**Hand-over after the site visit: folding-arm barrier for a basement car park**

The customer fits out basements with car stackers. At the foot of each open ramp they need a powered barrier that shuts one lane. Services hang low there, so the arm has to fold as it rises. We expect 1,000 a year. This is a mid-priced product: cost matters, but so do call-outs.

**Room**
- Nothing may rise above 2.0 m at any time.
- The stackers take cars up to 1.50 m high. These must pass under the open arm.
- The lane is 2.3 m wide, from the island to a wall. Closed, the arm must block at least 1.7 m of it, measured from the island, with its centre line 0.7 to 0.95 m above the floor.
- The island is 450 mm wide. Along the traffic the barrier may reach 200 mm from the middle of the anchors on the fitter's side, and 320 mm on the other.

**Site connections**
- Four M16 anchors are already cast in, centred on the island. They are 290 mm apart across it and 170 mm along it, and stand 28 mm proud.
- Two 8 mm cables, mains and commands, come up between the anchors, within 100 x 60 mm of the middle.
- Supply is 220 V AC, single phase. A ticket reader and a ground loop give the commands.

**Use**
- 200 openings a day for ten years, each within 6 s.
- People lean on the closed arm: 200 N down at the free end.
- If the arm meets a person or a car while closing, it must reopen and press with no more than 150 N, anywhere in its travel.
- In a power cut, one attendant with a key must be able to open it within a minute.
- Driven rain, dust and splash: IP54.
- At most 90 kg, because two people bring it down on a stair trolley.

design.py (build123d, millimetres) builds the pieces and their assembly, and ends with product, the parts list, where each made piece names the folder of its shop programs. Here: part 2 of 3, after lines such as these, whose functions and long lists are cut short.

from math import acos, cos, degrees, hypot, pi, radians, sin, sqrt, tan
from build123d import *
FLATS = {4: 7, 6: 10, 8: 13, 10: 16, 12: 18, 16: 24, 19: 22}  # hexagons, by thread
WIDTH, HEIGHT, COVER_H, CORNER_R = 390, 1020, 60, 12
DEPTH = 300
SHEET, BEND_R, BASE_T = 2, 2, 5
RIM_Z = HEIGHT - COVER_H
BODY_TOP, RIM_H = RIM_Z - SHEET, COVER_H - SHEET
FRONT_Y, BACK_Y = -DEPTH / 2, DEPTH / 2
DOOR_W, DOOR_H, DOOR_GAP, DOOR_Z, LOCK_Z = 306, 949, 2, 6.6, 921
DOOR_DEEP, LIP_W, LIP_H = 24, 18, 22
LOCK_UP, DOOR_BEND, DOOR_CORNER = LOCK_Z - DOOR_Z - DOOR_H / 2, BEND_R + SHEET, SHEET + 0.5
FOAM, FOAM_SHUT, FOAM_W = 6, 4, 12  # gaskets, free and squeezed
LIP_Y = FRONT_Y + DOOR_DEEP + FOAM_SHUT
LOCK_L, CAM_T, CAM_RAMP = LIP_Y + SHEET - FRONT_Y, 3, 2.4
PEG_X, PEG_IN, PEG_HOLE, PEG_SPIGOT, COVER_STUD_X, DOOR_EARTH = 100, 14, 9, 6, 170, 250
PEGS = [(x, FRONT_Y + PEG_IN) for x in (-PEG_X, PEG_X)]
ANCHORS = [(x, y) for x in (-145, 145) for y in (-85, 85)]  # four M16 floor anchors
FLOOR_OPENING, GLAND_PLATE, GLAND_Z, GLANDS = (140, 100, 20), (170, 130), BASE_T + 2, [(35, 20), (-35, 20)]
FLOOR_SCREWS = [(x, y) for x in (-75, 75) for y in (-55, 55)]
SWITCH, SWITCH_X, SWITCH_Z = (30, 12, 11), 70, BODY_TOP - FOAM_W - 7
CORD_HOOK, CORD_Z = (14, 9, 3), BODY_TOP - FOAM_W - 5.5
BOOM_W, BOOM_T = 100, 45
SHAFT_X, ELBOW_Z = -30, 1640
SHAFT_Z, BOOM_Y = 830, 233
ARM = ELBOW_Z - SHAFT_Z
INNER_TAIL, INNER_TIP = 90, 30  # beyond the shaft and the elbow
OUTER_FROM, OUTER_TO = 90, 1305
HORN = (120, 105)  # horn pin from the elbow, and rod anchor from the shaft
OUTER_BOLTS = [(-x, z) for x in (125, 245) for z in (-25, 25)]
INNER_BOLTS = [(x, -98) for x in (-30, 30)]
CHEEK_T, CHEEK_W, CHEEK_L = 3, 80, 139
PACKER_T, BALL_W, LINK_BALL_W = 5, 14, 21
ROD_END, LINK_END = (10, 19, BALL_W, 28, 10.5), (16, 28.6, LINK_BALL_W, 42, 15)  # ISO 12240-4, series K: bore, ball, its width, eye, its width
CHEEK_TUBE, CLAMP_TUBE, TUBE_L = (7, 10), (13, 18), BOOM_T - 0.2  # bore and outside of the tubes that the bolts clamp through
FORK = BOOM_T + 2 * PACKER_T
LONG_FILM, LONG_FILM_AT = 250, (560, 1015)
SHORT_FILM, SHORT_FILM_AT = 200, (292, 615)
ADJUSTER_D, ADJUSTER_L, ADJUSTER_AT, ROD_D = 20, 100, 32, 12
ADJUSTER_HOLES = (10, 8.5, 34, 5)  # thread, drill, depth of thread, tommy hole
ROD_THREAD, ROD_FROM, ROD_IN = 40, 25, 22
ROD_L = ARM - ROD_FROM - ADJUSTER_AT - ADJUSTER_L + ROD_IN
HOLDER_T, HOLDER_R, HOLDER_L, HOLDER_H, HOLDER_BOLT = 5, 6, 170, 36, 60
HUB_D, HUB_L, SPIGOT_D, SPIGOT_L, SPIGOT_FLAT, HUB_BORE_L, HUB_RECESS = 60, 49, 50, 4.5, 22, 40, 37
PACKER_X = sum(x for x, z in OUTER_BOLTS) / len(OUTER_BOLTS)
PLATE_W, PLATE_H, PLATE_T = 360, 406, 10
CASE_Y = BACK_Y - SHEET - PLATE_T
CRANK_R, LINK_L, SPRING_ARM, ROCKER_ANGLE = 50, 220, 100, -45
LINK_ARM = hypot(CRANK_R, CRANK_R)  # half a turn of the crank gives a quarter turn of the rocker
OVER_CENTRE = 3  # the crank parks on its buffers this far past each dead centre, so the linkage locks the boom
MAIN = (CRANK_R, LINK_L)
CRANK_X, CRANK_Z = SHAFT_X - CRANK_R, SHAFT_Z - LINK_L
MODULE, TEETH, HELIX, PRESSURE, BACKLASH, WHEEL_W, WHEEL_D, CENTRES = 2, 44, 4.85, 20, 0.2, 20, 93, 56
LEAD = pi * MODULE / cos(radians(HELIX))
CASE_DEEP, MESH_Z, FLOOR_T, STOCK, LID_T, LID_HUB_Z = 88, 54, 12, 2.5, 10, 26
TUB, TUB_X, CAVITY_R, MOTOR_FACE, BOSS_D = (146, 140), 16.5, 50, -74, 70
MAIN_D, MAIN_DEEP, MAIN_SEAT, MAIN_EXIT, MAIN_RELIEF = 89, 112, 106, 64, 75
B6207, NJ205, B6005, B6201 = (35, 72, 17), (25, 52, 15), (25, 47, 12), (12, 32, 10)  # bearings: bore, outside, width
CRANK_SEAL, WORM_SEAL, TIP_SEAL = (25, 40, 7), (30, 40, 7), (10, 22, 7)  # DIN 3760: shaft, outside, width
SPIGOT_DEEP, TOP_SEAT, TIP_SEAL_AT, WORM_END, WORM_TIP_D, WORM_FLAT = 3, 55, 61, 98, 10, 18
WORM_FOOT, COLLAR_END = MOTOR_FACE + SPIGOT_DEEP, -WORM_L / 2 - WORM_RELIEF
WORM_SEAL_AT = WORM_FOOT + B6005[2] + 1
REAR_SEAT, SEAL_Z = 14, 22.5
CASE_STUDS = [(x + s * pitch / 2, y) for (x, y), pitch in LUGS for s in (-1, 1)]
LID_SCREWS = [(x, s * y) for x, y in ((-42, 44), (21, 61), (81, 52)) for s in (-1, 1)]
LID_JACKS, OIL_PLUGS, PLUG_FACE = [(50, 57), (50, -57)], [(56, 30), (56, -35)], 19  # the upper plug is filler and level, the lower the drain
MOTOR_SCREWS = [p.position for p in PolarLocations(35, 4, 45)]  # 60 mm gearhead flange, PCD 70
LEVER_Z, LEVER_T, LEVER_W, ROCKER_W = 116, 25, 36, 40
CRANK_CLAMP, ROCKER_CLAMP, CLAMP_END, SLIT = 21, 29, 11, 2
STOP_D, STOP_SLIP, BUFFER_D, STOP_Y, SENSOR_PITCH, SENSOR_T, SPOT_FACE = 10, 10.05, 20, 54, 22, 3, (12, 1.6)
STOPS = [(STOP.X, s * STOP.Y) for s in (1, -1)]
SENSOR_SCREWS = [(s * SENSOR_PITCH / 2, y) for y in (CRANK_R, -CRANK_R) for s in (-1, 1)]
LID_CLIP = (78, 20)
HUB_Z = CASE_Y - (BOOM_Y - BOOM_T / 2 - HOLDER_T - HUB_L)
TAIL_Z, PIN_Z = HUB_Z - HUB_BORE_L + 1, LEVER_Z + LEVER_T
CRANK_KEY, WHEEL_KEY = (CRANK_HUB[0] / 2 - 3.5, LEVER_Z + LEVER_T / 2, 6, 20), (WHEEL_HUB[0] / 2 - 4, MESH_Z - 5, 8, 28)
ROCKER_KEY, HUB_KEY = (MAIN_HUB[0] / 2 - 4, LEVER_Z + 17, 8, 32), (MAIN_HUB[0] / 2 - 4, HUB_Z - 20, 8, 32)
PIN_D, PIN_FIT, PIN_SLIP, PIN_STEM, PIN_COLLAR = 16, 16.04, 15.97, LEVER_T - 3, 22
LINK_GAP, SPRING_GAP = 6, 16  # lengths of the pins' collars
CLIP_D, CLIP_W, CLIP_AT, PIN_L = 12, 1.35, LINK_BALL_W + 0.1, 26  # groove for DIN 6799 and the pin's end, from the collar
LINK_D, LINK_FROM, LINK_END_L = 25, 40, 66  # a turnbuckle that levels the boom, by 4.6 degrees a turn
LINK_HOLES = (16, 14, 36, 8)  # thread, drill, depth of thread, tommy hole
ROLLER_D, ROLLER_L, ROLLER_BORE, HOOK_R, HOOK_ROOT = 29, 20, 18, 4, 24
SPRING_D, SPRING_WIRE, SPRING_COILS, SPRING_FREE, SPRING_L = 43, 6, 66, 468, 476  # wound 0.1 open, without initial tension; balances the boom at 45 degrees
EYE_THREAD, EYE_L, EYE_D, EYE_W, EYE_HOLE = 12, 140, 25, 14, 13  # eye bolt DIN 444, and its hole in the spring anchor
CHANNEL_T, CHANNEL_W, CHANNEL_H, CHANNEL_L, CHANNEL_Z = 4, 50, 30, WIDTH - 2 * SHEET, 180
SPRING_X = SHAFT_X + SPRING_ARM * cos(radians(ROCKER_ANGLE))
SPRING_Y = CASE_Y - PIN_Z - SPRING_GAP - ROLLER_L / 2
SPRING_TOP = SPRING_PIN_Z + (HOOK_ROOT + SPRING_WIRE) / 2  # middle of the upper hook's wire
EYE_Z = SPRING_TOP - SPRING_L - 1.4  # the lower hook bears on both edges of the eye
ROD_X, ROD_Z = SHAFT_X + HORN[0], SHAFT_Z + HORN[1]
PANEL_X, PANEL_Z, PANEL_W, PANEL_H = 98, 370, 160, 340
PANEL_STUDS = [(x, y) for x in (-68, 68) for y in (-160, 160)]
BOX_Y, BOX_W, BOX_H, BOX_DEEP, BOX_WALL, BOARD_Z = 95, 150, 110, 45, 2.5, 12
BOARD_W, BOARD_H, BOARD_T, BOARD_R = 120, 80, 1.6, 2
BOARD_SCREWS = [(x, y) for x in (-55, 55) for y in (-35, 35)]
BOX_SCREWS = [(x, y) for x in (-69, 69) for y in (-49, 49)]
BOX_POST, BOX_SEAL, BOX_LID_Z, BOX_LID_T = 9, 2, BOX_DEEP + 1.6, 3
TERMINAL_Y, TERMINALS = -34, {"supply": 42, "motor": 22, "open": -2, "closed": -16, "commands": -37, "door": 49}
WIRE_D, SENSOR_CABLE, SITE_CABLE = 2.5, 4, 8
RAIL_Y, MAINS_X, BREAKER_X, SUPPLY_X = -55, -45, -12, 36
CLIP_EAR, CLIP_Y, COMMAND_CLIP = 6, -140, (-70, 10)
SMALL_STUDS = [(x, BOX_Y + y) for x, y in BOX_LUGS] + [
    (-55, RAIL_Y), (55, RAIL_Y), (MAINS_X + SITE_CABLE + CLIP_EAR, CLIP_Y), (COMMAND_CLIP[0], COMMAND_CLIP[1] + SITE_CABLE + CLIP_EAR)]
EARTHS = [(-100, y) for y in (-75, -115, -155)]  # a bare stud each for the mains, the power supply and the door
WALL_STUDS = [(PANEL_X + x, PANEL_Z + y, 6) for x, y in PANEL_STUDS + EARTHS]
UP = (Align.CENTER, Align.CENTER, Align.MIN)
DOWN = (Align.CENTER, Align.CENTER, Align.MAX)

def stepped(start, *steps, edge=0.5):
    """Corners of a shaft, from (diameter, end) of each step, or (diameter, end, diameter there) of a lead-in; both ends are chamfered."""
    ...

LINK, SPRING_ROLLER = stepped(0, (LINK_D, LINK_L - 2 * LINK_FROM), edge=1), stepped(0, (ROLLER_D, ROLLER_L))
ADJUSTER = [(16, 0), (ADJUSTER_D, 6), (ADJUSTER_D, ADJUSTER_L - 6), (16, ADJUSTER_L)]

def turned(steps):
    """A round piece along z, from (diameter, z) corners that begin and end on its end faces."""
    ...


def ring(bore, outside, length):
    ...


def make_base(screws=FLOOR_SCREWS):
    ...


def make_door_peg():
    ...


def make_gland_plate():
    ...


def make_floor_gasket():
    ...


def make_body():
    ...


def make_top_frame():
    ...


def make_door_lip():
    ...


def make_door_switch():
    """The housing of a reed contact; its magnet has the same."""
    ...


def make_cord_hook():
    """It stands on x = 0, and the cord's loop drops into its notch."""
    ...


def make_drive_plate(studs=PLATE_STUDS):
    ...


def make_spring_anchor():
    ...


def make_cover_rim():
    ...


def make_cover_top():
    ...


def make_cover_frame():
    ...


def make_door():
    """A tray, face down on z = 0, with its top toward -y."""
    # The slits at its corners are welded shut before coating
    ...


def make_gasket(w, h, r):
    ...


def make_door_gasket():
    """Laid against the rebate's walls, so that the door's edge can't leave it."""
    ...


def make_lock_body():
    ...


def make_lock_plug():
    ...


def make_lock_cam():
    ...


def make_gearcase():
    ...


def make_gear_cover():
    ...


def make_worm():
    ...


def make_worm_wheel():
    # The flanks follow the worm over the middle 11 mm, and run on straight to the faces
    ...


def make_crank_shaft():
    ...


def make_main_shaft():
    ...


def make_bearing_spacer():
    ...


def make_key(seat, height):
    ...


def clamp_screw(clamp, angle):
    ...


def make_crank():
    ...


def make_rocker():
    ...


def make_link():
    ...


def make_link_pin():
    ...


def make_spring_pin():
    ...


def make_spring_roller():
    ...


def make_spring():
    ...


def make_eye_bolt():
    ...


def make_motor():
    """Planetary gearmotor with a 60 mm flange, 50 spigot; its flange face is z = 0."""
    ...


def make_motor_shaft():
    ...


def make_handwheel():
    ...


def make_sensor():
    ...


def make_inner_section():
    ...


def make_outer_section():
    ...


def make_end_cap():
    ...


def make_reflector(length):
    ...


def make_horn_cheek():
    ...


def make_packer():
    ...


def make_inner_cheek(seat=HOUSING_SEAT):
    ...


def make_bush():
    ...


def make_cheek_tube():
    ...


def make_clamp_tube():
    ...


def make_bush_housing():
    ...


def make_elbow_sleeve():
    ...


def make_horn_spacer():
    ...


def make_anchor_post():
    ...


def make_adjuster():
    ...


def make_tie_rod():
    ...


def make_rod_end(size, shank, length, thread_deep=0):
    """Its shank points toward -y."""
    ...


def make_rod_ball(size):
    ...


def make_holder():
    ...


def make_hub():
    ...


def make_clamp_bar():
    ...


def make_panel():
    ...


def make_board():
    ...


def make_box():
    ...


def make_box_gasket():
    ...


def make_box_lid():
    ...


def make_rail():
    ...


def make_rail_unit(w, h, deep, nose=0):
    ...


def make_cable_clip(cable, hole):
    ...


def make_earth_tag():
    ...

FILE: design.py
# ---- Standard parts

def nut(d, height, flats=None):
    with BuildPart() as part:
        with BuildSketch():
            RegularPolygon((flats or FLATS[d]) / 2, 6, major_radius=False)
            Circle(d / 2, mode=Mode.SUBTRACT)
        extrude(amount=height)
    return part.part


def bolt(d, length, head):
    with BuildPart() as part:
        with BuildSketch():
            RegularPolygon(FLATS[d] / 2, 6, major_radius=False)
        extrude(amount=head)
        Cylinder(d / 2, length, align=DOWN)
    return part.part


def screw(d, length, head_d, head):
    return turned([(d, -length), (d, 0), (head_d, 0), (head_d, 0.7 * head), (0.8 * head_d, head)])


def pin(d, length):
    return turned(stepped(0, (d, length)))


def wing_nut():
    with BuildPart() as part:
        Cone(6, 4.8, 7.8, align=UP)
        with BuildSketch(Plane.XZ):
            Polygon((-5, 3), (5, 3), (15, 13), (10, 15.6), (4, 7.8), (-4, 7.8), (-10, 15.6), (-15, 13), align=None)
        extrude(amount=1.2, both=True)
        Hole(3)
    return part.part


def gland():
    with BuildPart() as part:
        add(turned([(16, -8), (16, 5.5), (21.2, 5.5), (21.2, 19), (15.2, 25)]))
        add(nut(16, 3.5, 19))
        Hole(SITE_CABLE / 2)
    return part.part


def e_clip():
    with BuildPart() as part:
        add(ring(CLIP_D, 23, 1.3))
        Box(12, 10.5, 3, align=(Align.MIN, Align.CENTER, Align.CENTER), mode=Mode.SUBTRACT)
    return part.part


def lip_seal(size):
    shaft, outside, width = size
    return ring(shaft - 0.4, outside, width)


def bearing(size):
    bore, outside, width = size
    race = bore + 0.32 * (outside - bore)
    return ring(bore, race, width), ring(race + 0.6, outside, width)


if __name__ == "__main__":
    FACING, FLIP = Rot(90, 0, 0), Rot(180, 0, 0)  # z toward the viewer; turned over

    def spots(frame, places, z=0):
        return [frame * Pos(p[0], p[1], z) for p in map(tuple, places)]

    def faces(frame, gap):
        """Both outer faces of something gap thick, z outward."""
        return [frame * Pos(0, 0, gap / 2), frame * Rot(0, 180, 0) * Pos(0, 0, gap / 2)]

    wall = Pos(0, BACK_Y, 0) * FACING
    lock = Pos(0, FRONT_Y, LOCK_Z) * FACING
    door = Pos(0, FRONT_Y, DOOR_Z + DOOR_H / 2) * Rot(-90, 0, 0)
    door_earth = door * Pos(DOOR_W / 2, DOOR_EARTH, PEG_IN) * Rot(0, -90, 0)
    cover_studs = [(x, 0) for x in (-COVER_STUD_X, COVER_STUD_X)]
    case = Pos(CRANK_X, CASE_Y, CRANK_Z) * FACING
    lid = case * Pos(0, 0, CASE_DEEP)
    worm = Pos(CRANK_X + CENTRES, CASE_Y - MESH_Z, CRANK_Z)
    crank, main = case * Rot(0, 0, 90), case * Pos(*MAIN) * Rot(0, 0, ROCKER_ANGLE)
    link_pins = [crank * Pos(CRANK_R, 0, PIN_Z), main * Pos(-LINK_ARM, 0, PIN_Z)]
    link_foot, link_head = (case * Pos(0, y, PIN_Z + LINK_GAP + LINK_BALL_W / 2) for y in (CRANK_R, CRANK_R + LINK_L))
    link = link_foot * Rot(-90, 0, 0) * Pos(0, 0, LINK_FROM)
    spring_pin = main * Pos(SPRING_ARM, 0, PIN_Z)
    main_seats = [main, main * Pos(0, 0, MAIN_SEAT - B6207[2])]
    crank_seats = [crank * Pos(0, 0, z) for z in (REAR_SEAT, CASE_DEEP)]
    handwheel = worm * Pos(0, 0, WORM_END - 22)
    shaft = Pos(SHAFT_X, BOOM_Y, SHAFT_Z) * FACING
    elbow = shaft * Pos(0, ARM)
    horn, anchor = elbow * Pos(*HORN), shaft * Pos(*HORN)
    inner = Pos(SHAFT_X, BOOM_Y, ELBOW_Z)
    outer = inner * Rot(0, -90, 0)
    adjuster = Pos(ROD_X, BOOM_Y, ROD_Z + ARM - ADJUSTER_AT - ADJUSTER_L)
    holder_bolts = [(0, -HOLDER_BOLT), (0, HOLDER_BOLT)]
    panel = wall * Pos(PANEL_X, PANEL_Z, SHEET)
    box, rail = panel * Pos(0, BOX_Y, SHEET), panel * Pos(0, RAIL_Y, SHEET)
    cheek, fork = BOOM_T / 2 + CHEEK_T, FORK / 2 + CHEEK_T
    inner6207, outer6207 = bearing(B6207)
    inner205, outer205 = bearing(NJ205)
    inner6005, outer6005 = bearing(B6005)

    inner6201, outer6201 = bearing(B6201)
    m10_washer, m10_locknut, m6_locknut = ring(10.5, 20, 2), nut(10, 11.4), nut(6, 7)

    assembly = Compound(children=[
        Location() * make_base(),  # Base
        *[Pos(p) * pin(16, 28) for p in ANCHORS],  # Floor anchor
        *[p * ring(17, 30, 3) for p in spots(Location(), ANCHORS, BASE_T)],  # Floor washer
        *[p * nut(16, 14.8) for p in spots(Location(), ANCHORS, BASE_T + 3)],  # Floor nut
        Pos(0, 0, BASE_T) * make_floor_gasket(),  # Floor gasket
        Pos(0, 0, GLAND_Z) * make_gland_plate(),  # Gland plate
        *[p * screw(4, 8, 8, 3.1) for p in spots(Location(), FLOOR_SCREWS, GLAND_Z + SHEET)],  # Floor screw
        *[p * gland() for p in spots(Location(), GLANDS, GLAND_Z + SHEET)],  # Gland
        *[p * FLIP * nut(16, 5, 22) for p in spots(Location(), GLANDS, GLAND_Z)],  # Gland nut
        Location() * make_body(),  # Body
        Pos(0, 0, BODY_TOP) * make_top_frame(),  # Top frame

        *[Pos(0, LIP_Y + SHEET, z) * FACING * make_door_lip() for z in (BASE_T + LIP_H / 2, BODY_TOP - LIP_H / 2)],  # Door lip
        *[Pos(x, y, CORD_Z) * FACING * Rot(0, a, 0) * make_cord_hook() for x, y, a in ((125, LIP_Y, -90), (105, FRONT_Y + SHEET, 90))],  # Cord hook
        Pos(SWITCH_X, LIP_Y, SWITCH_Z) * FACING * make_door_switch(),  # Door switch
        Pos(SWITCH_X, FRONT_Y + SHEET, SWITCH_Z) * Rot(-90, 0, 0) * make_door_switch(),  # Switch magnet
        wall * Pos(0, 0, SHEET) * make_drive_plate(),  # Drive plate
        Pos(0, SPRING_Y, CHANNEL_Z) * FLIP * make_spring_anchor(),  # Spring anchor
        *[p * make_door_peg() for p in spots(Location(), PEGS, BASE_T)],  # Door peg
        *[p * ring(8.4, 16, 1.6) for p in spots(Location(), PEGS, BASE_T)],  # Peg washer
        Pos(0, LIP_Y, (BASE_T + BODY_TOP) / 2) * FACING * make_door_gasket(),  # Door gasket
        door * make_door(),  # Door
        door_earth * pin(6, 12),  # Door stud
        door_earth * Pos(0, 0, SHEET + 1) * m6_locknut,  # Door nut
        lock * make_lock_body(),  # Lock body
        lock * make_lock_plug(),  # Lock plug
        lock * Pos(0, 0, -SHEET) * FLIP * nut(19, 4),  # Lock nut
        lock * Pos(0, 0, -LOCK_L) * make_lock_cam(),  # Lock cam
        lock * Pos(0, 0, -LOCK_L - CAM_T - 1) * ring(4.3, 12, 1),  # Cam washer
        lock * Pos(0, 0, -LOCK_L - CAM_T - 1) * FLIP * screw(4, 10, 8, 3.1),  # Cam screw
        Pos(0, 0, RIM_Z) * make_gasket(WIDTH - 8, DEPTH - 8, CORNER_R - 4),  # Cover gasket
        *[Rot(0, 0, a) * Pos(0, FRONT_Y, RIM_Z) * make_cover_rim() for a in (0, 180)],  # Cover rim
        Pos(0, 0, HEIGHT - SHEET) * make_cover_top(),  # Cover top
        Pos(0, 0, RIM_Z + FOAM_SHUT) * make_cover_frame(),  # Cover frame
        *[p * FLIP * pin(6, 20) for p in spots(Location(), cover_studs, RIM_Z + FOAM_SHUT + SHEET)],  # Cover stud
        *[p * Rot(180, 0, 90) * wing_nut() for p in spots(Location(), cover_studs, BODY_TOP)],  # Wing nut

        case * make_gearcase(),  # Gearcase
        lid * make_gear_cover(),  # Gear cover
        *[p * screw(6, 20, 10, 6) for p in spots(lid, LID_SCREWS, LID_T - SPOT_FACE[1])],  # Gear cover screw
        *[p * turned(stepped(0, (STOP_D + 0.025, 30), (STOP_D, 60))) for p in spots(lid, STOPS, -12)],  # Stop pin
        *[p * ring(STOP_D - 0.5, BUFFER_D, LEVER_T) for p in spots(case, STOPS, LEVER_Z)],  # Buffer
        *[p * screw(12, 12, 17, 3) for p in spots(lid, OIL_PLUGS, LID_T - SPOT_FACE[1])],  # Oil plug
        *[p * pin(10, 40) for p in spots(case, CASE_STUDS, 0.5 - PLATE_T)],  # Case stud
        *[p * m10_washer for p in spots(case, CASE_STUDS, FLOOR_T)],  # Case washer
        *[p * m10_locknut for p in spots(case, CASE_STUDS, FLOOR_T + 2)],  # Case nut
        *[p * inner6207 for p in main_seats],  # Shaft bearing inner
        *[p * outer6207 for p in main_seats],  # Shaft bearing outer
        main * Pos(0, 0, B6207[2]) * make_bearing_spacer(),  # Bearing spacer
        *[p * inner205 for p in crank_seats],  # Crank bearing inner
        *[p * outer205 for p in crank_seats],  # Crank bearing outer
        worm * Pos(0, 0, TOP_SEAT - B6201[2]) * inner6201,  # Small bearing inner
        worm * Pos(0, 0, TOP_SEAT - B6201[2]) * outer6201,  # Small bearing outer
        worm * Pos(0, 0, WORM_FOOT) * inner6005,  # Worm bearing inner
        worm * Pos(0, 0, WORM_FOOT) * outer6005,  # Worm bearing outer
        lid * Pos(0, 0, SEAL_Z - CRANK_SEAL[2]) * lip_seal(CRANK_SEAL),  # Lip seal
        worm * Pos(0, 0, WORM_SEAL_AT) * lip_seal(WORM_SEAL),  # Worm seal
        worm * Pos(0, 0, TIP_SEAL_AT) * lip_seal(TIP_SEAL),  # Tip seal
        worm * make_worm(),  # Worm
        worm * Pos(0, 0, MOTOR_FACE) * make_motor(),  # Motor
        worm * Pos(0, 0, MOTOR_FACE) * make_motor_shaft(),  # Motor shaft
        *[p * FLIP * screw(5, 20, 8.5, 5) for p in spots(worm, MOTOR_SCREWS, MOTOR_FACE - 10)],  # Motor screw
        handwheel * make_handwheel(),  # Handwheel
        handwheel * Pos(WORM_TIP_D / 2 + 7, 0, 9) * Rot(0, 90, 0) * turned(stepped(-8, (5, 0))),  # Set screw
        crank * make_crank_shaft(),  # Crank shaft
        crank * Pos(0, 0, MESH_Z - WHEEL_W / 2) * make_worm_wheel(),  # Worm wheel
        crank * make_key(WHEEL_KEY, 7),  # Wheel key
        crank * make_key(CRANK_KEY, 6),  # Key
        main * make_key(HUB_KEY, 7),  # Hub key-1
        main * Pos(0, 0, ROCKER_KEY[1] - HUB_KEY[1]) * make_key(HUB_KEY, 7),  # Hub key-2
        crank * Pos(0, 0, LEVER_Z) * make_crank(),  # Crank
        crank * Pos(CRANK_R, 0, LEVER_Z) * pin(10, 3),  # Magnet
        *[lid * Pos(0, y, LID_T) * make_sensor() for y in (CRANK_R, -CRANK_R)],  # Limit sensor
        *[p * screw(3, 8, 5.6, 2.4) for p in spots(lid, SENSOR_SCREWS, LID_T + SENSOR_T)],  # Sensor screw
        lid * Pos(*LID_CLIP, LID_T) * Rot(0, 0, 180) * make_cable_clip(SENSOR_CABLE, 3.3),  # Sensor clip
        lid * Pos(*LID_CLIP, LID_T + 1.5) * screw(3, 6, 5.6, 2.4),  # Clip screw
        main * make_main_shaft(),  # Main shaft
        main * Pos(0, 0, LEVER_Z) * make_rocker(),  # Rocker
        crank * Pos(0, 0, LEVER_Z) * clamp_screw(CRANK_CLAMP, 180) * screw(8, 35, 13, 8),  # Clamp screw-1
        main * Pos(0, 0, LEVER_Z) * clamp_screw(ROCKER_CLAMP, 90) * screw(8, 35, 13, 8),  # Clamp screw-2
        *[p * make_link_pin() for p in link_pins],  # Link pin
        link * make_link(),  # Link
        link * FLIP * nut(16, 8),  # Link nut
        link * Pos(0, 0, LINK[-1][1]) * nut(16, 8),  # Left link nut
        link_foot * Rot(0, 0, 180) * make_rod_end(LINK_END, 16, LINK_END_L),  # Link end
        link_foot * make_rod_ball(LINK_END),  # Link ball
        link_head * make_rod_end(LINK_END, 16, LINK_END_L),  # Left link end
        link_head * make_rod_ball(LINK_END),  # Left link ball
        *[p * Pos(0, 0, LINK_GAP + CLIP_AT) * e_clip() for p in link_pins],  # Link clip
        spring_pin * make_spring_pin(),  # Spring pin
        spring_pin * Pos(0, 0, SPRING_GAP) * make_spring_roller(),  # Spring roller
        spring_pin * Pos(0, 0, SPRING_GAP) * ring(PIN_D, ROLLER_BORE + 0.05, ROLLER_L),  # Roller bush
        spring_pin * Pos(0, 0, SPRING_GAP + CLIP_AT) * e_clip(),  # Roller clip
        Pos(SPRING_X, SPRING_Y, SPRING_TOP - SPRING_L) * make_spring(),  # Balance spring
        Pos(SPRING_X, SPRING_Y, EYE_Z) * make_eye_bolt(),  # Eye bolt
        *[Pos(SPRING_X, SPRING_Y, z) * nut(EYE_THREAD, 10.8) for z in (CHANNEL_Z, CHANNEL_Z - CHANNEL_T - 10.8)],  # Tension nut

        main * Pos(0, 0, HUB_Z) * ring(34, 43, 7.5),  # Shaft seal
        main * Pos(0, 0, HUB_Z) * make_hub(),  # Hub
        shaft * Pos(0, 0, BOOM_T / 2 + HOLDER_T) * FLIP * make_holder(),  # Holder
        main * Pos(0, 0, HUB_Z - HUB_BORE_L) * FLIP * ring(13, 35, 5),  # Hub washer
        main * Pos(0, 0, HUB_Z - HUB_BORE_L - 5) * FLIP * bolt(12, 25, 7.5),  # Hub screw
        inner * make_inner_section(),  # Inner section
        shaft * Pos(0, 0, -BOOM_T / 2 - HOLDER_T) * make_clamp_bar(),  # Clamp bar
        *[p * make_clamp_tube() for p in spots(shaft, holder_bolts, -TUBE_L / 2)],  # Clamp tube
        *[p * FLIP * bolt(12, 75, 7.5) for p in spots(shaft, holder_bolts, -BOOM_T / 2 - HOLDER_T)],  # Boom bolt
        *[p * ring(13, 24, 2.5) for p in spots(shaft, holder_bolts, BOOM_T / 2 + HOLDER_T)],  # Boom washer
        *[p * nut(12, 14.4) for p in spots(shaft, holder_bolts, BOOM_T / 2 + HOLDER_T + 2.5)],  # Boom nut
        *[p * make_cheek_tube() for p in spots(elbow, INNER_BOLTS + OUTER_BOLTS, -TUBE_L / 2)],  # Cheek tube
        *[p * make_inner_cheek() for p in faces(elbow, BOOM_T)],  # Inner cheek
        elbow * Pos(0, 0, -cheek) * make_bush_housing(),  # Bush housing
        *[p * make_bush() for p in faces(elbow, 2 * cheek)],  # Elbow bush
        *[p * bolt(6, 60, 4) for p in spots(elbow, INNER_BOLTS, cheek)],  # Inner bolt
        *[p * FLIP * m6_locknut for p in spots(elbow, INNER_BOLTS, -cheek)],  # Inner nut
        outer * make_outer_section(),  # Outer section
        *[p * make_packer() for p in faces(elbow * Pos(PACKER_X, 0), BOOM_T)],  # Packer
        *[elbow * Pos(0, 0, z) * make_horn_cheek() for z in (FORK / 2, -fork)],  # Horn cheek
        *[p * bolt(6, 70, 4) for p in spots(elbow, OUTER_BOLTS, fork)],  # Outer bolt
        *[p * FLIP * m6_locknut for p in spots(elbow, OUTER_BOLTS, -fork)],  # Outer nut
        elbow * Pos(0, 0, -FORK / 2) * make_elbow_sleeve(),  # Elbow sleeve
        *[p * Pos(0, 0, fork + 2) * bolt(10, 80, 6.4) for p in (elbow, horn)],  # Pivot bolt
        *[p * m10_washer for q in (elbow, horn) for p in faces(q, 2 * fork)],  # Pivot washer
        *[p * Pos(0, 0, -fork - 2) * FLIP * m10_locknut for p in (elbow, horn)],  # Pivot nut
        *[p * make_horn_spacer() for p in faces(horn, BALL_W)],  # Horn spacer
        horn * make_rod_end(ROD_END, 10, 48),  # Upper rod end
        horn * make_rod_ball(ROD_END),  # Upper ball
        adjuster * make_adjuster(),  # Adjuster
        adjuster * Pos(0, 0, ADJUSTER_L) * nut(10, 5),  # Left hand nut
        Pos(ROD_X, BOOM_Y, ROD_Z + ROD_FROM) * make_tie_rod(),  # Tie rod
        *[p * nut(10, 5) for p in (adjuster * Pos(0, 0, -5), Pos(ROD_X, BOOM_Y, ROD_Z + 43))],  # Rod nut
        anchor * Rot(0, 0, 180) * make_rod_end(ROD_END, 15, 43, 21),  # Lower rod end
        anchor * make_rod_ball(ROD_END),  # Lower ball
        wall * Pos(ROD_X, ROD_Z) * FLIP * make_anchor_post(),  # Anchor post
        anchor * Pos(0, 0, -BALL_W / 2) * FLIP * bolt(10, 120, 6.4),  # Anchor bolt
        wall * Pos(ROD_X, ROD_Z, SHEET + PLATE_T) * m10_washer,  # Anchor washer
        wall * Pos(ROD_X, ROD_Z, SHEET + PLATE_T + 2) * m10_locknut,  # Anchor nut
        *[p * make_end_cap() for p in (inner * Pos(0, 0, INNER_TIP), outer * Pos(0, 0, OUTER_TO))],  # End cap
        *[p * make_reflector(LONG_FILM) for x in LONG_FILM_AT for p in faces(elbow * Pos(-x, 0), BOOM_T)],  # Long reflector
        *[p * make_reflector(SHORT_FILM) for z in SHORT_FILM_AT for p in faces(elbow * Pos(0, -z) * Rot(0, 0, 90), BOOM_T)],  # Short reflector

        *[p * pin(6, 12) for p in spots(wall, WALL_STUDS)],  # Wall stud
        panel * make_panel(),  # Panel
        *[p * m6_locknut for p in spots(panel, PANEL_STUDS, SHEET) + spots(panel, EARTHS, 1)],  # Wall nut
        *[p * make_earth_tag() for p in spots(panel, EARTHS) + [door_earth * Pos(0, 0, SHEET)]],  # Earth tag
        *[p * pin(4, 8) for p in spots(panel, SMALL_STUDS)],  # Panel stud
        *[panel * Pos(x, y, SHEET + t) * nut(4, 3.2) for (x, y), t in zip(SMALL_STUDS, (BOX_WALL, BOX_WALL, 1, 1, 1.5, 1.5))],  # Panel nut
        box * make_box(),  # Board box
        box * Pos(0, 0, BOARD_Z) * make_board(),  # Control board
        *[p * screw(2.9, 9.5, 5.5, 2.4) for p in spots(box, BOARD_SCREWS, BOARD_Z + BOARD_T)],  # Board screw
        box * Pos(0, 0, BOX_DEEP) * make_box_gasket(),  # Box gasket

        box * Pos(0, 0, BOX_LID_Z) * make_box_lid(),  # Box lid
        *[p * screw(3.5, 16, 6.6, 2.9) for p in spots(box, BOX_SCREWS, BOX_LID_Z + BOX_LID_T)],  # Box screw
        rail * make_rail(),  # Rail
        rail * Pos(MAINS_X, 0) * make_rail_unit(24, 48, 36),  # Mains terminal
        rail * Pos(BREAKER_X, 0) * make_rail_unit(36, 82, 44, 22),  # Breaker
        rail * Pos(SUPPLY_X, 0) * make_rail_unit(40, 125, 108),  # Power supply
        *[p * Rot(0, 0, a) * make_cable_clip(SITE_CABLE, 4.3) for p, a in zip(spots(panel, SMALL_STUDS[4:], SHEET), (0, 90))],  # Cable clip
    ])

    FWD, AFT, ABOVE, BELOW, RIGHT, LEFT = (0, -1, 0), (0, 1, 0), (0, 0, 1), (0, 0, -1), (1, 0, 0), (-1, 0, 0)
    YELLOW, WHITE, ZINC = "#f0ac14 paint", "#e6e8e6 paint", "zinc steel"
    DC01, S235, FREE_CUTTING, EXTRUDED = "steel DC01", "mild steel S235", "free-cutting steel 11SMnPb30", "aluminium 6063-T6"
    GALVANISED, S355, ALLOY = "galvanised steel DX51D", "structural steel S355", "alloy steel 42CrMo4"  # the alloy bar is bought quenched and tempered
    MOTOR = "planetary gearmotor 24 V DC 100 W, 300 rpm, 60 mm flange, with thermal cut-out"
    OPEN, CLOSED = -OVER_CENTRE * TEETH, (180 + OVER_CENTRE) * TEETH  # the worm's turn at the buffers
    MAIN_BEARING, CRANK_BEARING = "sealed ball bearing 6207-2RS, 35 x 72 x 17", "cylindrical roller bearing NJ 205, 25 x 52 x 15"
    # No oil reaches the worm's bearings, one above its level and one behind the seal: both are greased for life
    WORM_BEARING, SMALL_BEARING = "sealed ball bearing 6005-2RS, 25 x 47 x 12", "sealed ball bearing 6201-2RS, 12 x 32 x 10"
    RIGHT_END, LEFT_END = "PTFE-lined rod end SA 16 T/K, male M16", "PTFE-lined rod end SAL 16 T/K, male M16 left hand"

    def copies(*names):
        """'Name-2' is one copy, 'Name*3' the first three, 'Name' the only one."""
        return [c for name in names for stem, _, count in [name.partition("*")]
                for c in ([name] if name[-1].isdigit() and not count or name[0] == "@" else [f"{stem}-{k + 1}" for k in range(int(count or 1))])]

    def rings(name, k):
        return f"{name} bearing inner-{k}", f"{name} bearing outer-{k}"

    def put(way, travel, *names, **more):
        return {"put": copies(*names), "from": way, "travel": travel, **more}

    def route(path, *names):
        return {"put": copies(*names), "path": path}

    def group(name, first, *steps):
        return {"group": name, "steps": [{"put": copies(first)}, *steps]}

    def joins(kind, host, *names):
        return [[c, copies(host)[0], kind] for c in copies(*names)]

    def threads(*rows):
        return [dict(zip(("male", "d", "pitch", "from", "to"), row)) for row in rows]

    def bought(name, finish, material, grams, *rows):
        return {"bought": name, "finish": finish, "material": material, "grams": grams, "threads": threads(*rows)}

    def at(frame, x=0, y=0, z=0):
        return tuple((frame * Pos(x, y, z)).position)

    def hinge(name, on, moves, place, axis, **more):
        return {"name": name, "type": "hinge", "on": on, "moves": moves, "at": at(place), "axis": axis, **more}

    def wire(d, colour, *points):
        """Through (place, direction) on the frame, or (body, place, direction)."""
        return {"d": d, "finish": f"{colour} plastic", "through": [["frame", *p][-3:] for p in points]}

    made = {
        "Base": (S235, YELLOW), "Body": (DC01, YELLOW), "Top frame": (DC01, YELLOW), "Door lip": (DC01, YELLOW),
        "Drive plate": (S235, YELLOW), "Spring anchor": (S235, YELLOW), "Door": (DC01, YELLOW), "Cover rim": (DC01, YELLOW),
        "Cover top": (DC01, YELLOW), "Cover frame": (DC01, YELLOW), "Gearcase": ("cast iron", "grey paint"),
        "Gear cover": ("cast iron", "grey paint"), "Worm": (ALLOY, "steel"), "Worm wheel": ("phosphor bronze", "bronze"),
        "Crank shaft": (ALLOY, ZINC), "Main shaft": (ALLOY, ZINC), "Crank": (S355, ZINC), "Rocker": (S355, ZINC),
        "Link": (FREE_CUTTING, ZINC), "Link pin": (ALLOY, ZINC), "Spring pin": (ALLOY, ZINC), "Spring roller": (FREE_CUTTING, ZINC),
        "Door peg": (S235, YELLOW), "Cord hook": (S235, YELLOW), "Bush housing": (FREE_CUTTING, ZINC),
        "Balance spring": ("spring steel", "black paint"), "Hub": (S355, WHITE), "Holder": (S235, WHITE), "Clamp bar": (S235, WHITE),
        "Inner section": (EXTRUDED, WHITE), "Outer section": (EXTRUDED, WHITE), "Inner cheek": (S235, WHITE), "Packer": ("aluminium 5052-H32", WHITE),
        "Horn cheek": (S235, WHITE), "Elbow sleeve": ("stainless steel 303", "stainless steel"), "Horn spacer": (FREE_CUTTING, ZINC),
        "Anchor post": (FREE_CUTTING, ZINC), "Adjuster": ("brass C360", "brass"), "Tie rod": (S235, ZINC),
        "Bearing spacer": (S355, ZINC), "Cheek tube": (S355, ZINC), "Clamp tube": (S355, ZINC),
        "End cap": ("ASA", "#e6e8e6 plastic"), "Long reflector": ("PET", "#e62832 plastic"), "Short reflector": ("PET", "#e62832 plastic"),
        "Panel": (GALVANISED, ZINC), "Gland plate": (GALVANISED, ZINC), "Control board": ("FR4", "green plastic")}
    # Screws in the drive are set with thread locker; the gear cover, the motor and the anchor post are bedded on sealant
    # The gearcase holds 0.4 l of ISO VG 320 synthetic gear oil, up to its upper plug; the oil is not drawn
    # The door's cord, 3 mm polyamide, 400 mm long with a loop at each end, hangs slack between its hooks and is not drawn
    # Clinch studs have a flush head, which is not drawn; the cover is earthed through its studs and wing nuts, on bare metal
    standard = {
        "Floor washer": "ISO7089 M16", "Floor nut": "ISO4032 M16", "Floor screw": "ISO7045 M4x8", "Gland": "GLAND M16",
        "Peg washer": "NYLON M8", "Cam screw": "ISO7045 M4x10", "Cover stud": "STUD M6x20", "Wing nut": "DIN315 M6",
        "Gear cover screw": "ISO4762 M6x20", "Case washer": "ISO7089 M10", "Case nut": "ISO7040 M10", "Clip screw": "ISO7045 M3x6",
        "Door stud": "STUD M6x12", "Door nut": "ISO7040 M6", "Anchor washer": "ISO7089 M10",
        "Link nut": "ISO4035 M16", "Roller clip": "DIN6799 12",
        "Motor screw": "ISO4762 M5x20", "Set screw": "ISO4026 M5x8", "Magnet": "MAGNET 10x3", "Sensor screw": "ISO7045 M3x8",
        "Clamp screw": "ISO4762 M8x35", "Link clip": "DIN6799 12", "Tension nut": "ISO4032 M12", "Hub screw": "ISO4017 M12x25",
        "Boom bolt": "ISO4017 M12x75", "Boom washer": "ISO7089 M12", "Boom nut": "ISO7040 M12", "Inner bolt": "ISO4017 M6x60",
        "Inner nut": "ISO7040 M6", "Outer bolt": "ISO4017 M6x70", "Outer nut": "ISO7040 M6", "Pivot bolt": "ISO4017 M10x80",
        "Pivot washer": "ISO7089 M10", "Pivot nut": "ISO7040 M10", "Rod nut": "ISO4035 M10", "Anchor bolt": "ISO4017 M10x120",
        "Anchor nut": "ISO7040 M10", "Wall stud": "STUD M6x12", "Wall nut": "ISO7040 M6", "Panel stud": "STUD M4x8",
        "Panel nut": "ISO4032 M4", "Board screw": "TAPPING 2.9x9.5", "Box screw": "TAPPING 3.5x16"}
    pieces = {name: {"folder": name.lower().replace(" ", "_"), "material": m, "finish": f} for name, (m, f) in made.items()}
    pieces |= {name: {"bought": size} for name, size in standard.items()}
    pieces["Tie rod"]["threads"] = threads(*[(True, 10, 1.5, (0, 0, z), (0, 0, z + s * (ROD_THREAD - 3))) for z, s in ((0, 1), (ROD_L, -1))])
    # The upper threads of adjuster and link, their nuts and rod ends are left-handed, which threads can't say
    for name, corners, (d, core, deep, _) in (("Adjuster", ADJUSTER, ADJUSTER_HOLES), ("Link", LINK, LINK_HOLES)):
        pieces[name]["threads"] = threads(*[(False, d, d - core, (0, 0, z), (0, 0, z + deep)) for z in (0, corners[-1][1] - deep)])
    pieces |= {
        # Only the part of each anchor that stands out of the plinth is drawn and weighed
        "Floor anchor": bought("floor anchor M16 x 150", ZINC, "steel", 44, (True, 16, 2, (0, 0, 0), (0, 0, 28))),
        "Floor gasket": bought("EPDM foam gasket 170 x 130 x 3", "black rubber", "foam", 3),
        "Gland nut": bought("gland locknut M16 x 1.5", "black plastic", "PA6", 1, (False, 16, 1.5, (0, 0, 0), (0, 0, 5))),
        "Door gasket": bought("soft self-adhesive EPDM foam strip 12 x 6, for the door", "black rubber", "foam", 24),
        "Cover gasket": bought("soft self-adhesive EPDM foam strip 12 x 6, for the cover", "black rubber", "foam", 13),
        "Lock body": bought("weatherproof keyed cam lock 19 x 30", "dark grey paint", "zinc", 30, (True, 19, 1, (0, 0, 0), (0, 0, -25))),
        "Lock plug": bought("weatherproof keyed cam lock 19 x 30", "chrome", "zinc", 25, (False, 4, 0.7, (0, 0, -LOCK_L - CAM_T), (0, 0, 10 - LOCK_L))),
        "Lock nut": bought("thin nut M19 x 1", ZINC, "steel", 5, (False, 19, 1, (0, 0, 0), (0, 0, 4))),
        "Stop pin": bought("grooved pin ISO 8741 10 x 60, alloy steel, hardened to 45 HRC", "steel", "steel", 37),
        "Buffer": bought("rubber buffer sleeve 9.5 x 20 x 25, 70 Shore A", "black rubber", "rubber NBR", 8),
        "Case stud": bought("stud DIN 938 M10 x 30, 8.8", ZINC, "steel", 21, *[(True, 10, 1.5, (0, 0, a), (0, 0, b)) for a, b in ((0, 10), (40, 14))]),
        "Oil plug": bought("screw plug DIN 908 M12 x 1.5 with NBR sealing ring", ZINC, "steel", 12, (True, 12, 1.5, (0, 0, 0), (0, 0, -12))),
        "Shaft bearing inner": bought(MAIN_BEARING, "steel", "steel", 100), "Shaft bearing outer": bought(MAIN_BEARING, "steel", "steel", 190),
        "Crank bearing inner": bought(CRANK_BEARING, "steel", "steel", 40), "Crank bearing outer": bought(CRANK_BEARING, "steel", "steel", 100),
        "Worm bearing inner": bought(WORM_BEARING, "steel", "steel", 25), "Worm bearing outer": bought(WORM_BEARING, "steel", "steel", 55),
        "Small bearing inner": bought(SMALL_BEARING, "steel", "steel", 10), "Small bearing outer": bought(SMALL_BEARING, "steel", "steel", 27),
        "Link end": bought(RIGHT_END, ZINC, "steel", 150, (True, 16, 2, (0, -26, 0), (0, -LINK_END_L, 0))),
        "Left link end": bought(LEFT_END, ZINC, "steel", 150, (True, 16, 2, (0, -26, 0), (0, -LINK_END_L, 0))),
        "Link ball": bought(RIGHT_END, "steel", "steel", 55), "Left link ball": bought(LEFT_END, "steel", "steel", 55),
        "Left link nut": bought("thin nut M16 left hand", ZINC, "steel", 18, (False, 16, 2, (0, 0, 0), (0, 0, 8))),
        "Roller bush": bought("PTFE-lined bronze bush ISO 3547, 16 x 18 x 20", "bronze", "phosphor bronze", 8),
        "Lock cam": bought("ramped lock cam with 8 mm square", ZINC, "steel", 11),
        "Cam washer": bought("large washer ISO 7093 M4", ZINC, "steel", 1),
        "Lip seal": bought("radial shaft seal 25 x 40 x 7 NBR", "black rubber", "rubber NBR", 9),
        "Worm seal": bought("radial shaft seal 30 x 40 x 7 NBR", "black rubber", "rubber NBR", 7),
        "Tip seal": bought("radial shaft seal 10 x 22 x 7 NBR", "black rubber", "rubber NBR", 4),
        "Shaft seal": bought("V-ring seal VA-35 NBR", "black rubber", "rubber NBR", 4),
        "Motor": bought(MOTOR, "black paint", "steel", 3600), "Motor shaft": bought(MOTOR, "steel", "steel", 60),
        "Handwheel": bought("solid handwheel 80 with revolving handle, bore 10, steel hub", "black plastic", "bakelite", 140, (False, 5, 0.8, (12, 0, 9), (5, 0, 9))),
        "Wheel key": bought("parallel key DIN 6885 A 8 x 7 x 28", "steel", "steel C45", 11),
        "Key": bought("parallel key DIN 6885 A 6 x 6 x 20", "steel", "steel C45", 5),
        "Hub key": bought("parallel key DIN 6885 A 8 x 7 x 32", "steel", "steel C45", 13),
        "Limit sensor": bought("Hall sensor 24 V NPN, flange mount", "black plastic", "PBT-GF30", 8),
        # In series with the coil of the motor's relay, which is on the control board; the stick-on clips of its cable are not drawn
        "Door switch": bought("reed door contact 30 x 12 x 11 with magnet, for steel doors", "white plastic", "PBT-GF30", 6),
        "Switch magnet": bought("reed door contact 30 x 12 x 11 with magnet, for steel doors", "white plastic", "PBT-GF30", 8),
        "Eye bolt": bought("eye bolt DIN 444 LB M12 x 140", ZINC, "steel", 140, (True, EYE_THREAD, 1.75, (0, 0, -EYE_D), (0, 0, -EYE_L))),
        "Hub washer": bought("thick washer DIN 6340 M12", ZINC, "steel", 32),
        "Elbow bush": bought("flanged PTFE-lined bronze bush ISO 3547, 20 x 23 x 11.5", "bronze", "phosphor bronze", 12),
        "Upper rod end": bought("rod end POS 10 L, male M10 left hand", ZINC, "steel", 45, (True, 10, 1.5, (0, -19, 0), (0, -48, 0))),
        "Upper ball": bought("rod end POS 10 L, male M10 left hand", "steel", "steel", 16),
        "Left hand nut": bought("thin nut M10 left hand", ZINC, "steel", 6, (False, 10, 1.5, (0, 0, 0), (0, 0, 5))),
        "Lower rod end": bought("rod end PHS 10, female M10", ZINC, "steel", 55, (False, 10, 1.5, (0, -43, 0), (0, -22, 0))),
        "Lower ball": bought("rod end PHS 10, female M10", "steel", "steel", 16),
        "Earth tag": bought("crimp ring terminal M6", "tin", "copper", 2),
        "Board box": bought("IP65 electronics box 150 x 110 x 45 with membrane cable entries", "light grey plastic", "ABS V0", 110),
        "Box gasket": bought("flat gasket for box 150 x 110", "black rubber", "rubber EPDM", 3),
        "Box lid": bought("clear lid for box 150 x 110", "clear", "PC V0", 60),
        "Rail": bought("top-hat rail 35 x 7.5, 130 long", ZINC, "steel", 45),
        "Mains terminal": bought("rail terminal block L, N, PE, 4 mm2, finger-safe, earthing the rail", "grey plastic", "PA6 V0", 35),
        "Breaker": bought("two-pole circuit breaker switch 230 V 6 A", "white plastic", "PA6 V0", 200),
        "Power supply": bought("rail power supply 220 V AC to 24 V DC 150 W, fused, constant-current limit", "aluminium", "aluminium", 600),
        "Sensor clip": bought("cable clamp, P-clip 4 mm", "black plastic", "PA6", 1),
        "Cable clip": bought("cable clamp, P-clip 8 mm", "black plastic", "PA6", 2)}

    def terminal(name, dx=0):
        return at(box, TERMINALS[name] + dx, TERMINAL_Y, BOARD_Z + 5), ABOVE

    def below_box(name, dx=0, drop=12):
        return at(box, TERMINALS[name] + dx, -BOX_H / 2 - drop, BOARD_Z + 5), ABOVE

    LIVE, NEUTRAL, EARTH = "brown", "blue", "green"
    mains_end, tags = at(rail, MAINS_X, -60, 12), [at(panel, x, y + 18, 2) for x, y in EARTHS]
    mains_in, commands_in = ([((x, y, z), ABOVE) for z in (0, 45)] for x, y in GLANDS)  # from the plinth's conduits
    cables = [
        wire(SITE_CABLE, "black", *mains_in, (at(panel, MAINS_X, CLIP_Y - 30, 8), ABOVE), (at(panel, MAINS_X, CLIP_Y, 8), ABOVE), (mains_end, ABOVE)),
        *[wire(WIRE_D, c, (mains_end, ABOVE), (at(rail, MAINS_X + x, -24, 25), ABOVE)) for c, x in ((EARTH, -8), (NEUTRAL, 0), (LIVE, 8))],
        *[wire(WIRE_D, c, (at(rail, MAINS_X + x, 24, 25), ABOVE), (at(rail, -28 + x, 66 - x, 25), RIGHT), (at(rail, BREAKER_X + b, 41, 25), BELOW))
          for c, x, b in ((NEUTRAL, 0, 9), (LIVE, 8, -9))],
        *[wire(WIRE_D, c, (at(rail, BREAKER_X + b, -41, 30), BELOW), (at(rail, 14, -84 + b / 2, 70), RIGHT), (at(rail, SUPPLY_X - b, -62.5, 105), ABOVE))
          for c, b in ((NEUTRAL, 9), (LIVE, -9))],
        wire(WIRE_D, EARTH, (at(rail, MAINS_X - 8, 24, 25), ABOVE), (at(rail, -78, 42, 16), LEFT), (tags[0], BELOW)),
        wire(WIRE_D, EARTH, (at(rail, SUPPLY_X, -62.5, 105), BELOW), (at(rail, -10, -100, 90), LEFT), (at(rail, -88, -34, 35), ABOVE), (tags[1], BELOW)),
        wire(WIRE_D, EARTH, (tags[2], ABOVE), ((10, 70, 250), FWD), ((95, -25, 215), FWD), ((100, -75, 110), BELOW),
             ("door", (120, -128, 120), ABOVE), ("door", at(door_earth, 0, 18, SHEET + 2), ABOVE)),
        *[wire(WIRE_D, c, (at(rail, SUPPLY_X + 2 * x, 62.5, 105), ABOVE), (at(rail, SUPPLY_X + 3 + 2 * x, 76, 60), AFT), below_box("supply", x, 6), terminal("supply", x))
          for c, x in (("red", -WIRE_D), ("black", WIRE_D))],
        *[wire(WIRE_D, c, (at(worm, 30, 0, -240 + x), RIGHT), (at(rail, -20, 74 + x, 45), RIGHT), below_box("motor", x, 6), terminal("motor", x))
          for c, x in (("red", -WIRE_D), ("black", WIRE_D))],
        *[wire(SENSOR_CABLE, "grey", (at(lid, 0, s * (CRANK_R + 7), LID_T + 9), (0, 0, s)), (at(lid, 40, s * 76, LID_T + 9), RIGHT), *clipped,
               (at(lid, 112 + 3 * s, -100, LID_T), BELOW), (at(rail, -50, 80 + 3 * s, 60 + 4 * s), RIGHT), below_box(name, 0, 6), terminal(name))
          for name, s, clipped in (("open", 1, [(at(lid, LID_CLIP[0] + SENSOR_CABLE + CLIP_EAR, LID_CLIP[1], LID_T + 4), BELOW)]), ("closed", -1, []))],
        wire(SENSOR_CABLE, "grey", ((SWITCH_X + 10, LIP_Y - 5, SWITCH_Z - 6), BELOW), ((100, -95, 900), AFT), ((184, 0, 800), BELOW),
             ((184, 127, 440), BELOW), ((166, 127, 394), LEFT), below_box("door", 0, 6), terminal("door")),
        wire(SITE_CABLE, "grey", *commands_in, (at(panel, -125, -150, 8), ABOVE), (at(panel, -125, -30, 8), ABOVE),
             (at(panel, *COMMAND_CLIP, 8), RIGHT), below_box("commands"), terminal("commands"))]

    KEY_WAY = (cos(radians(ROCKER_ANGLE)), 0, sin(radians(ROCKER_ANGLE)))
    door_foot = Pos(0, FRONT_Y + DOOR_BEND, DOOR_Z)
    order = [
        group("body", "Body", put(AFT, 30, "Wall stud*7")),
        {"put": ["Base-1"]}, put(ABOVE, 20, "Door peg*2"), put(ABOVE, 30, "@body"), put(ABOVE, 420, "Drive plate"), put(ABOVE, 830, "Spring anchor"),
        route([(0, 0, 20), (0, -60, 0)], "Door lip-1"), put(FWD, 60, "Door lip-2"), put(FWD, 20, "Cord hook-1"), put(ABOVE, 30, "Top frame"),
        # Cabinet, door, cover and holder are each welded and coated before anything else is fitted to them
        put(ABOVE, 20, "Peg washer*2"), put(FWD, 40, "Door gasket"), put(ABOVE, 20, "Cover gasket"),
        route([(0, -60, 0), (40, 0, 0), (0, -290, 0)], "Case stud*4"),
        group("worm", "Worm", put(BELOW, 30, *rings("Worm", 1))),
        group("wheel", "Crank shaft", put(ABOVE, 20, "Wheel key"), put(AFT, 60, "Worm wheel"), put(AFT, 30, *rings("Crank", 1)),
              put(FWD, 60, *rings("Crank", 2))),
        group("main shaft", "Main shaft", put(AFT, 80, *rings("Shaft", 1)), put(FWD, 140, "Bearing spacer"), put(FWD, 80, *rings("Shaft", 2))),
        group("gear cover", "Gear cover", put(AFT, 40, "Lip seal")),
        group("crank", "Crank", put(FWD, 30, "Link pin-1"), put(AFT, 10, "Magnet")),
        group("roller", "Spring roller", put(FWD, 30, "Roller bush")),
        group("rocker", "Rocker", put(FWD, 30, "Link pin-2", "Spring pin"), put(FWD, 30, "@roller"), put([-v for v in KEY_WAY], 20, "Roller clip")),
        group("link", "Link", put(BELOW, 20, "Link nut"), put(ABOVE, 20, "Left link nut"), put(BELOW, 40, "Link end", "Link ball"),
              put(ABOVE, 40, "Left link end", "Left link ball")),
        group("drive", "Gearcase", put(BELOW, 140, *rings("Small", 1)), put(BELOW, 40, "Worm seal"), put(FWD, 90, "@wheel"),
              put(BELOW, 190, "@worm", lead=LEAD, at=at(worm)), put(ABOVE, 45, "Tip seal"),
              put(AFT, 170, "@main shaft"), put(FWD, 70, "@gear cover"), put(FWD, 70, "Stop pin*2"),  # the grooved pins are driven through the cover
              put(FWD, 30, "Gear cover screw*6", "Oil plug*2"),
              put(FWD, 30, "Buffer*2", "Sensor clip"), put(FWD, 20, "Clip screw"),
              put(BELOW, 40, "Motor", "Motor shaft"), put(BELOW, 260, "Motor screw*4"),
              route([(0, 0, 24), (0, -100, 0)], "Handwheel"), put(RIGHT, 40, "Set screw"),
              put(FWD, 20, "Limit sensor*2"), put(FWD, 20, "Sensor screw*4"), put(ABOVE, 10, "Key"), put(KEY_WAY, 20, "Hub key-2"),
              put(FWD, 30, "@crank"), put(LEFT, 100, "Clamp screw-1"), put(FWD, 40, "@rocker"), put(KEY_WAY, 50, "Clamp screw-2"),
              put(FWD, 30, "@link"), put(BELOW, 20, "Link clip-1"), put([-v for v in KEY_WAY], 20, "Link clip-2")),
        group("panel", "Panel", put(AFT, 15, "Panel stud*6"), put(FWD, 15, "Board box", "Rail", "Cable clip*2"), put(FWD, 50, "Panel nut*6"),
              put(FWD, 50, "Control board"), put(FWD, 50, "Board screw*4"), put(FWD, 20, "Box gasket"), put(FWD, 20, "Box lid"),
              put(FWD, 25, "Box screw*4"), put(FWD, 20, "Mains terminal", "Breaker", "Power supply")),
        route([(0, -30, 0), (-70, 0, 0), (0, -320, 0)], "@panel"), put(FWD, 320, "Earth tag*3"),
        route([(0, -170, 0), (-60, 0, 0), (0, -180, 0)], "Wall nut*7"),
        route([(0, -60, 0), (0, 0, 25), (55, 0, 0), (0, -290, 0)], "@drive"),  # it hangs on its studs while the nuts go on
        *[route([(0, -110, 0), (x, 0, 0), (0, -220, 0)], f"Case {name}-{k}") for name in ("washer", "nut") for k, x in enumerate((30, 10, -25, 10), 1)],
        put(AFT, 60, "Shaft seal"), put(KEY_WAY, 20, "Hub key-1"), group("holder", "Holder", put(FWD, 20, "Hub")), put(AFT, 50, "@holder"),
        put(AFT, 50, "Hub washer"), put(AFT, 50, "Hub screw"),
        group("eye bolt", "Eye bolt", put(BELOW, 50, "Tension nut-1")), put(ABOVE, 50, "@eye bolt"), put(BELOW, 90, "Tension nut-2"),
        put(FWD, 160, "Balance spring"),  # hooked on slack, with the eye bolt run up, and then tensioned
        group("inner", "Inner section", put(FWD, 60, "Cheek tube*2", "Clamp tube*2", "Bush housing"), put(FWD, 10, "Inner cheek-1", "Short reflector-1", "Short reflector-3"),
              put(AFT, 10, "Inner cheek-2", "Short reflector-2", "Short reflector-4"), put(FWD, 70, "Inner bolt*2"), put(AFT, 20, "Inner nut*2"),
              put(FWD, 20, "Elbow bush-1"), put(AFT, 20, "Elbow bush-2"), put(FWD, 60, "Elbow sleeve"), put(ABOVE, 20, "End cap-1")),
        put(AFT, 50, "@inner"), put(AFT, 20, "Clamp bar"), put(AFT, 80, "Boom bolt*2"), put(FWD, 20, "Boom washer*2"), put(FWD, 20, "Boom nut*2"),
        group("outer", "Outer section", put(FWD, 50, *copies("Cheek tube*6")[2:]), put(FWD, 10, "Packer-1", "Long reflector-1", "Long reflector-3"),
              put(AFT, 10, "Packer-2", "Long reflector-2", "Long reflector-4"), put(FWD, 10, "Horn cheek-1"), put(AFT, 10, "Horn cheek-2"),
              put(FWD, 80, "Outer bolt*4"), put(AFT, 20, "Outer nut*4"), put(LEFT, 20, "End cap-2")),
        put(ABOVE, 100, "@outer"),
        group("tie rod", "Tie rod", put(ABOVE, 40, "Rod nut-1"), put(BELOW, 40, "Rod nut-2"), put(ABOVE, 40, "Adjuster"),
              put(ABOVE, 20, "Left hand nut"), put(ABOVE, 40, "Upper rod end", "Upper ball"), put(BELOW, 40, "Lower rod end", "Lower ball")),
        put(RIGHT, 60, "@tie rod"), put(RIGHT, 60, "Horn spacer*2"), put(RIGHT, 130, "Anchor post"),
        put(FWD, 10, "Pivot washer-1", "Pivot washer-3"), put(FWD, 90, "Pivot bolt*2"), put(AFT, 30, "Pivot washer-2", "Pivot washer-4"),
        put(AFT, 30, "Pivot nut*2"), put(AFT, 130, "Anchor bolt"), *[route([(0, -70, 0), (0, 0, 60)], name) for name in ("Anchor washer", "Anchor nut")],
        group("cover frame", "Cover frame", put(ABOVE, 30, "Cover stud*2")),
        group("cover", "Cover rim-1", put(AFT, 20, "Cover rim-2"), put(BELOW, 20, "@cover frame"), put(ABOVE, 20, "Cover top")),
        put(ABOVE, 40, "@cover"), *[route([(0, 0, -50), (0, -70, 0), (x, 0, 0), (0, -120, 0)], f"Wing nut-{k}") for k, x in ((1, 60), (2, -60))],
        put(FWD, 40, "Door switch"),
        # On site: the anchors stand in the plinth, and the cabinet is lowered over them
        put(BELOW, 40, "Floor anchor*4"),
        *[route([(0, 0, 50), (-x / 2, 0, 0), (0, -300, 0)], f"Floor {name}-{k}") for name in ("washer", "nut") for k, (x, y) in enumerate(ANCHORS, 1)],
        group("gland plate", "Gland plate", put(ABOVE, 20, "Gland*2"), put(BELOW, 20, "Gland nut*2")),

        *[route([(0, 0, 50), (0, -300, 0)], name) for name in ("Floor gasket", "@gland plate", "Floor screw*4")],
        group("door", "Door", put(AFT, 30, "Cord hook-2"), put(AFT, 30, "Switch magnet"), put(RIGHT, 20, "Door stud"), put(LEFT, 20, "Earth tag-4"), put(LEFT, 20, "Door nut"),
              put(FWD, 40, "Lock body", "Lock plug"), put(AFT, 40, "Lock nut"), put(AFT, 10, "Lock cam"),
              put(AFT, 10, "Cam washer"), put(AFT, 20, "Cam screw")),
        # The door is hung with its key turned, and locked afterwards
        {"put": ["@door"], "turn": {"at": at(door_foot), "axis": RIGHT, "angle": 5}, "path": [(0, -1.3, 15), (0, -100, 0)]}]

    product = {
        "name": "Folding-arm parking barrier", "yearly": 1000, "pieces": pieces,
        "bodies": {
            "frame": ["Base-1"],
            "worm": copies("Worm", "Motor shaft", "Worm bearing inner", "Small bearing inner-1", "Handwheel", "Set screw"),
            "crank": copies("Crank shaft", "Worm wheel", "Wheel key", "Key", "Crank", "Magnet", "Clamp screw-1", "Link pin-1", "Link clip-1",
                            "Crank bearing inner*2", "Link ball"),
            "link": copies("Link", "Link end", "Left link end", "Link nut", "Left link nut"),
            # The roller stands still in the spring's hook while its pin turns in the bush; it is listed with the pin
            "inner": copies("Main shaft", "Shaft bearing inner*2", "Hub key*2", "Rocker", "Clamp screw-2", "Link pin-2", "Link clip-2",
                            "Left link ball", "Spring pin", "Spring roller", "Roller bush", "Roller clip", "Bush housing",
                            "Shaft seal", "Hub", "Holder", "Hub washer", "Hub screw", "Inner section",
                            "Clamp bar", "Boom bolt*2", "Boom washer*2", "Boom nut*2", "Inner cheek*2", "Elbow bush*2", "Inner bolt*2",
                            "Inner nut*2", "End cap-1", "Short reflector*4", "Clamp tube*2", "Cheek tube*2"),
            "outer": copies("Outer section", "Packer*2", "Horn cheek*2", "Outer bolt*4", "Outer nut*4", "Elbow sleeve", "Pivot bolt*2",
                            "Pivot washer*4", "Pivot nut*2", "Horn spacer*2", "Upper ball", "End cap-2", "Long reflector*4",
                            *copies("Cheek tube*6")[2:]),
            "rod": copies("Tie rod", "Adjuster", "Rod nut*2", "Left hand nut", "Upper rod end", "Lower rod end"),
            "door": copies("Door", "Lock body", "Lock nut", "Door stud", "Earth tag-4", "Door nut", "Cord hook-2", "Switch magnet"),
            "lock": copies("Lock plug", "Lock cam", "Cam washer", "Cam screw")},
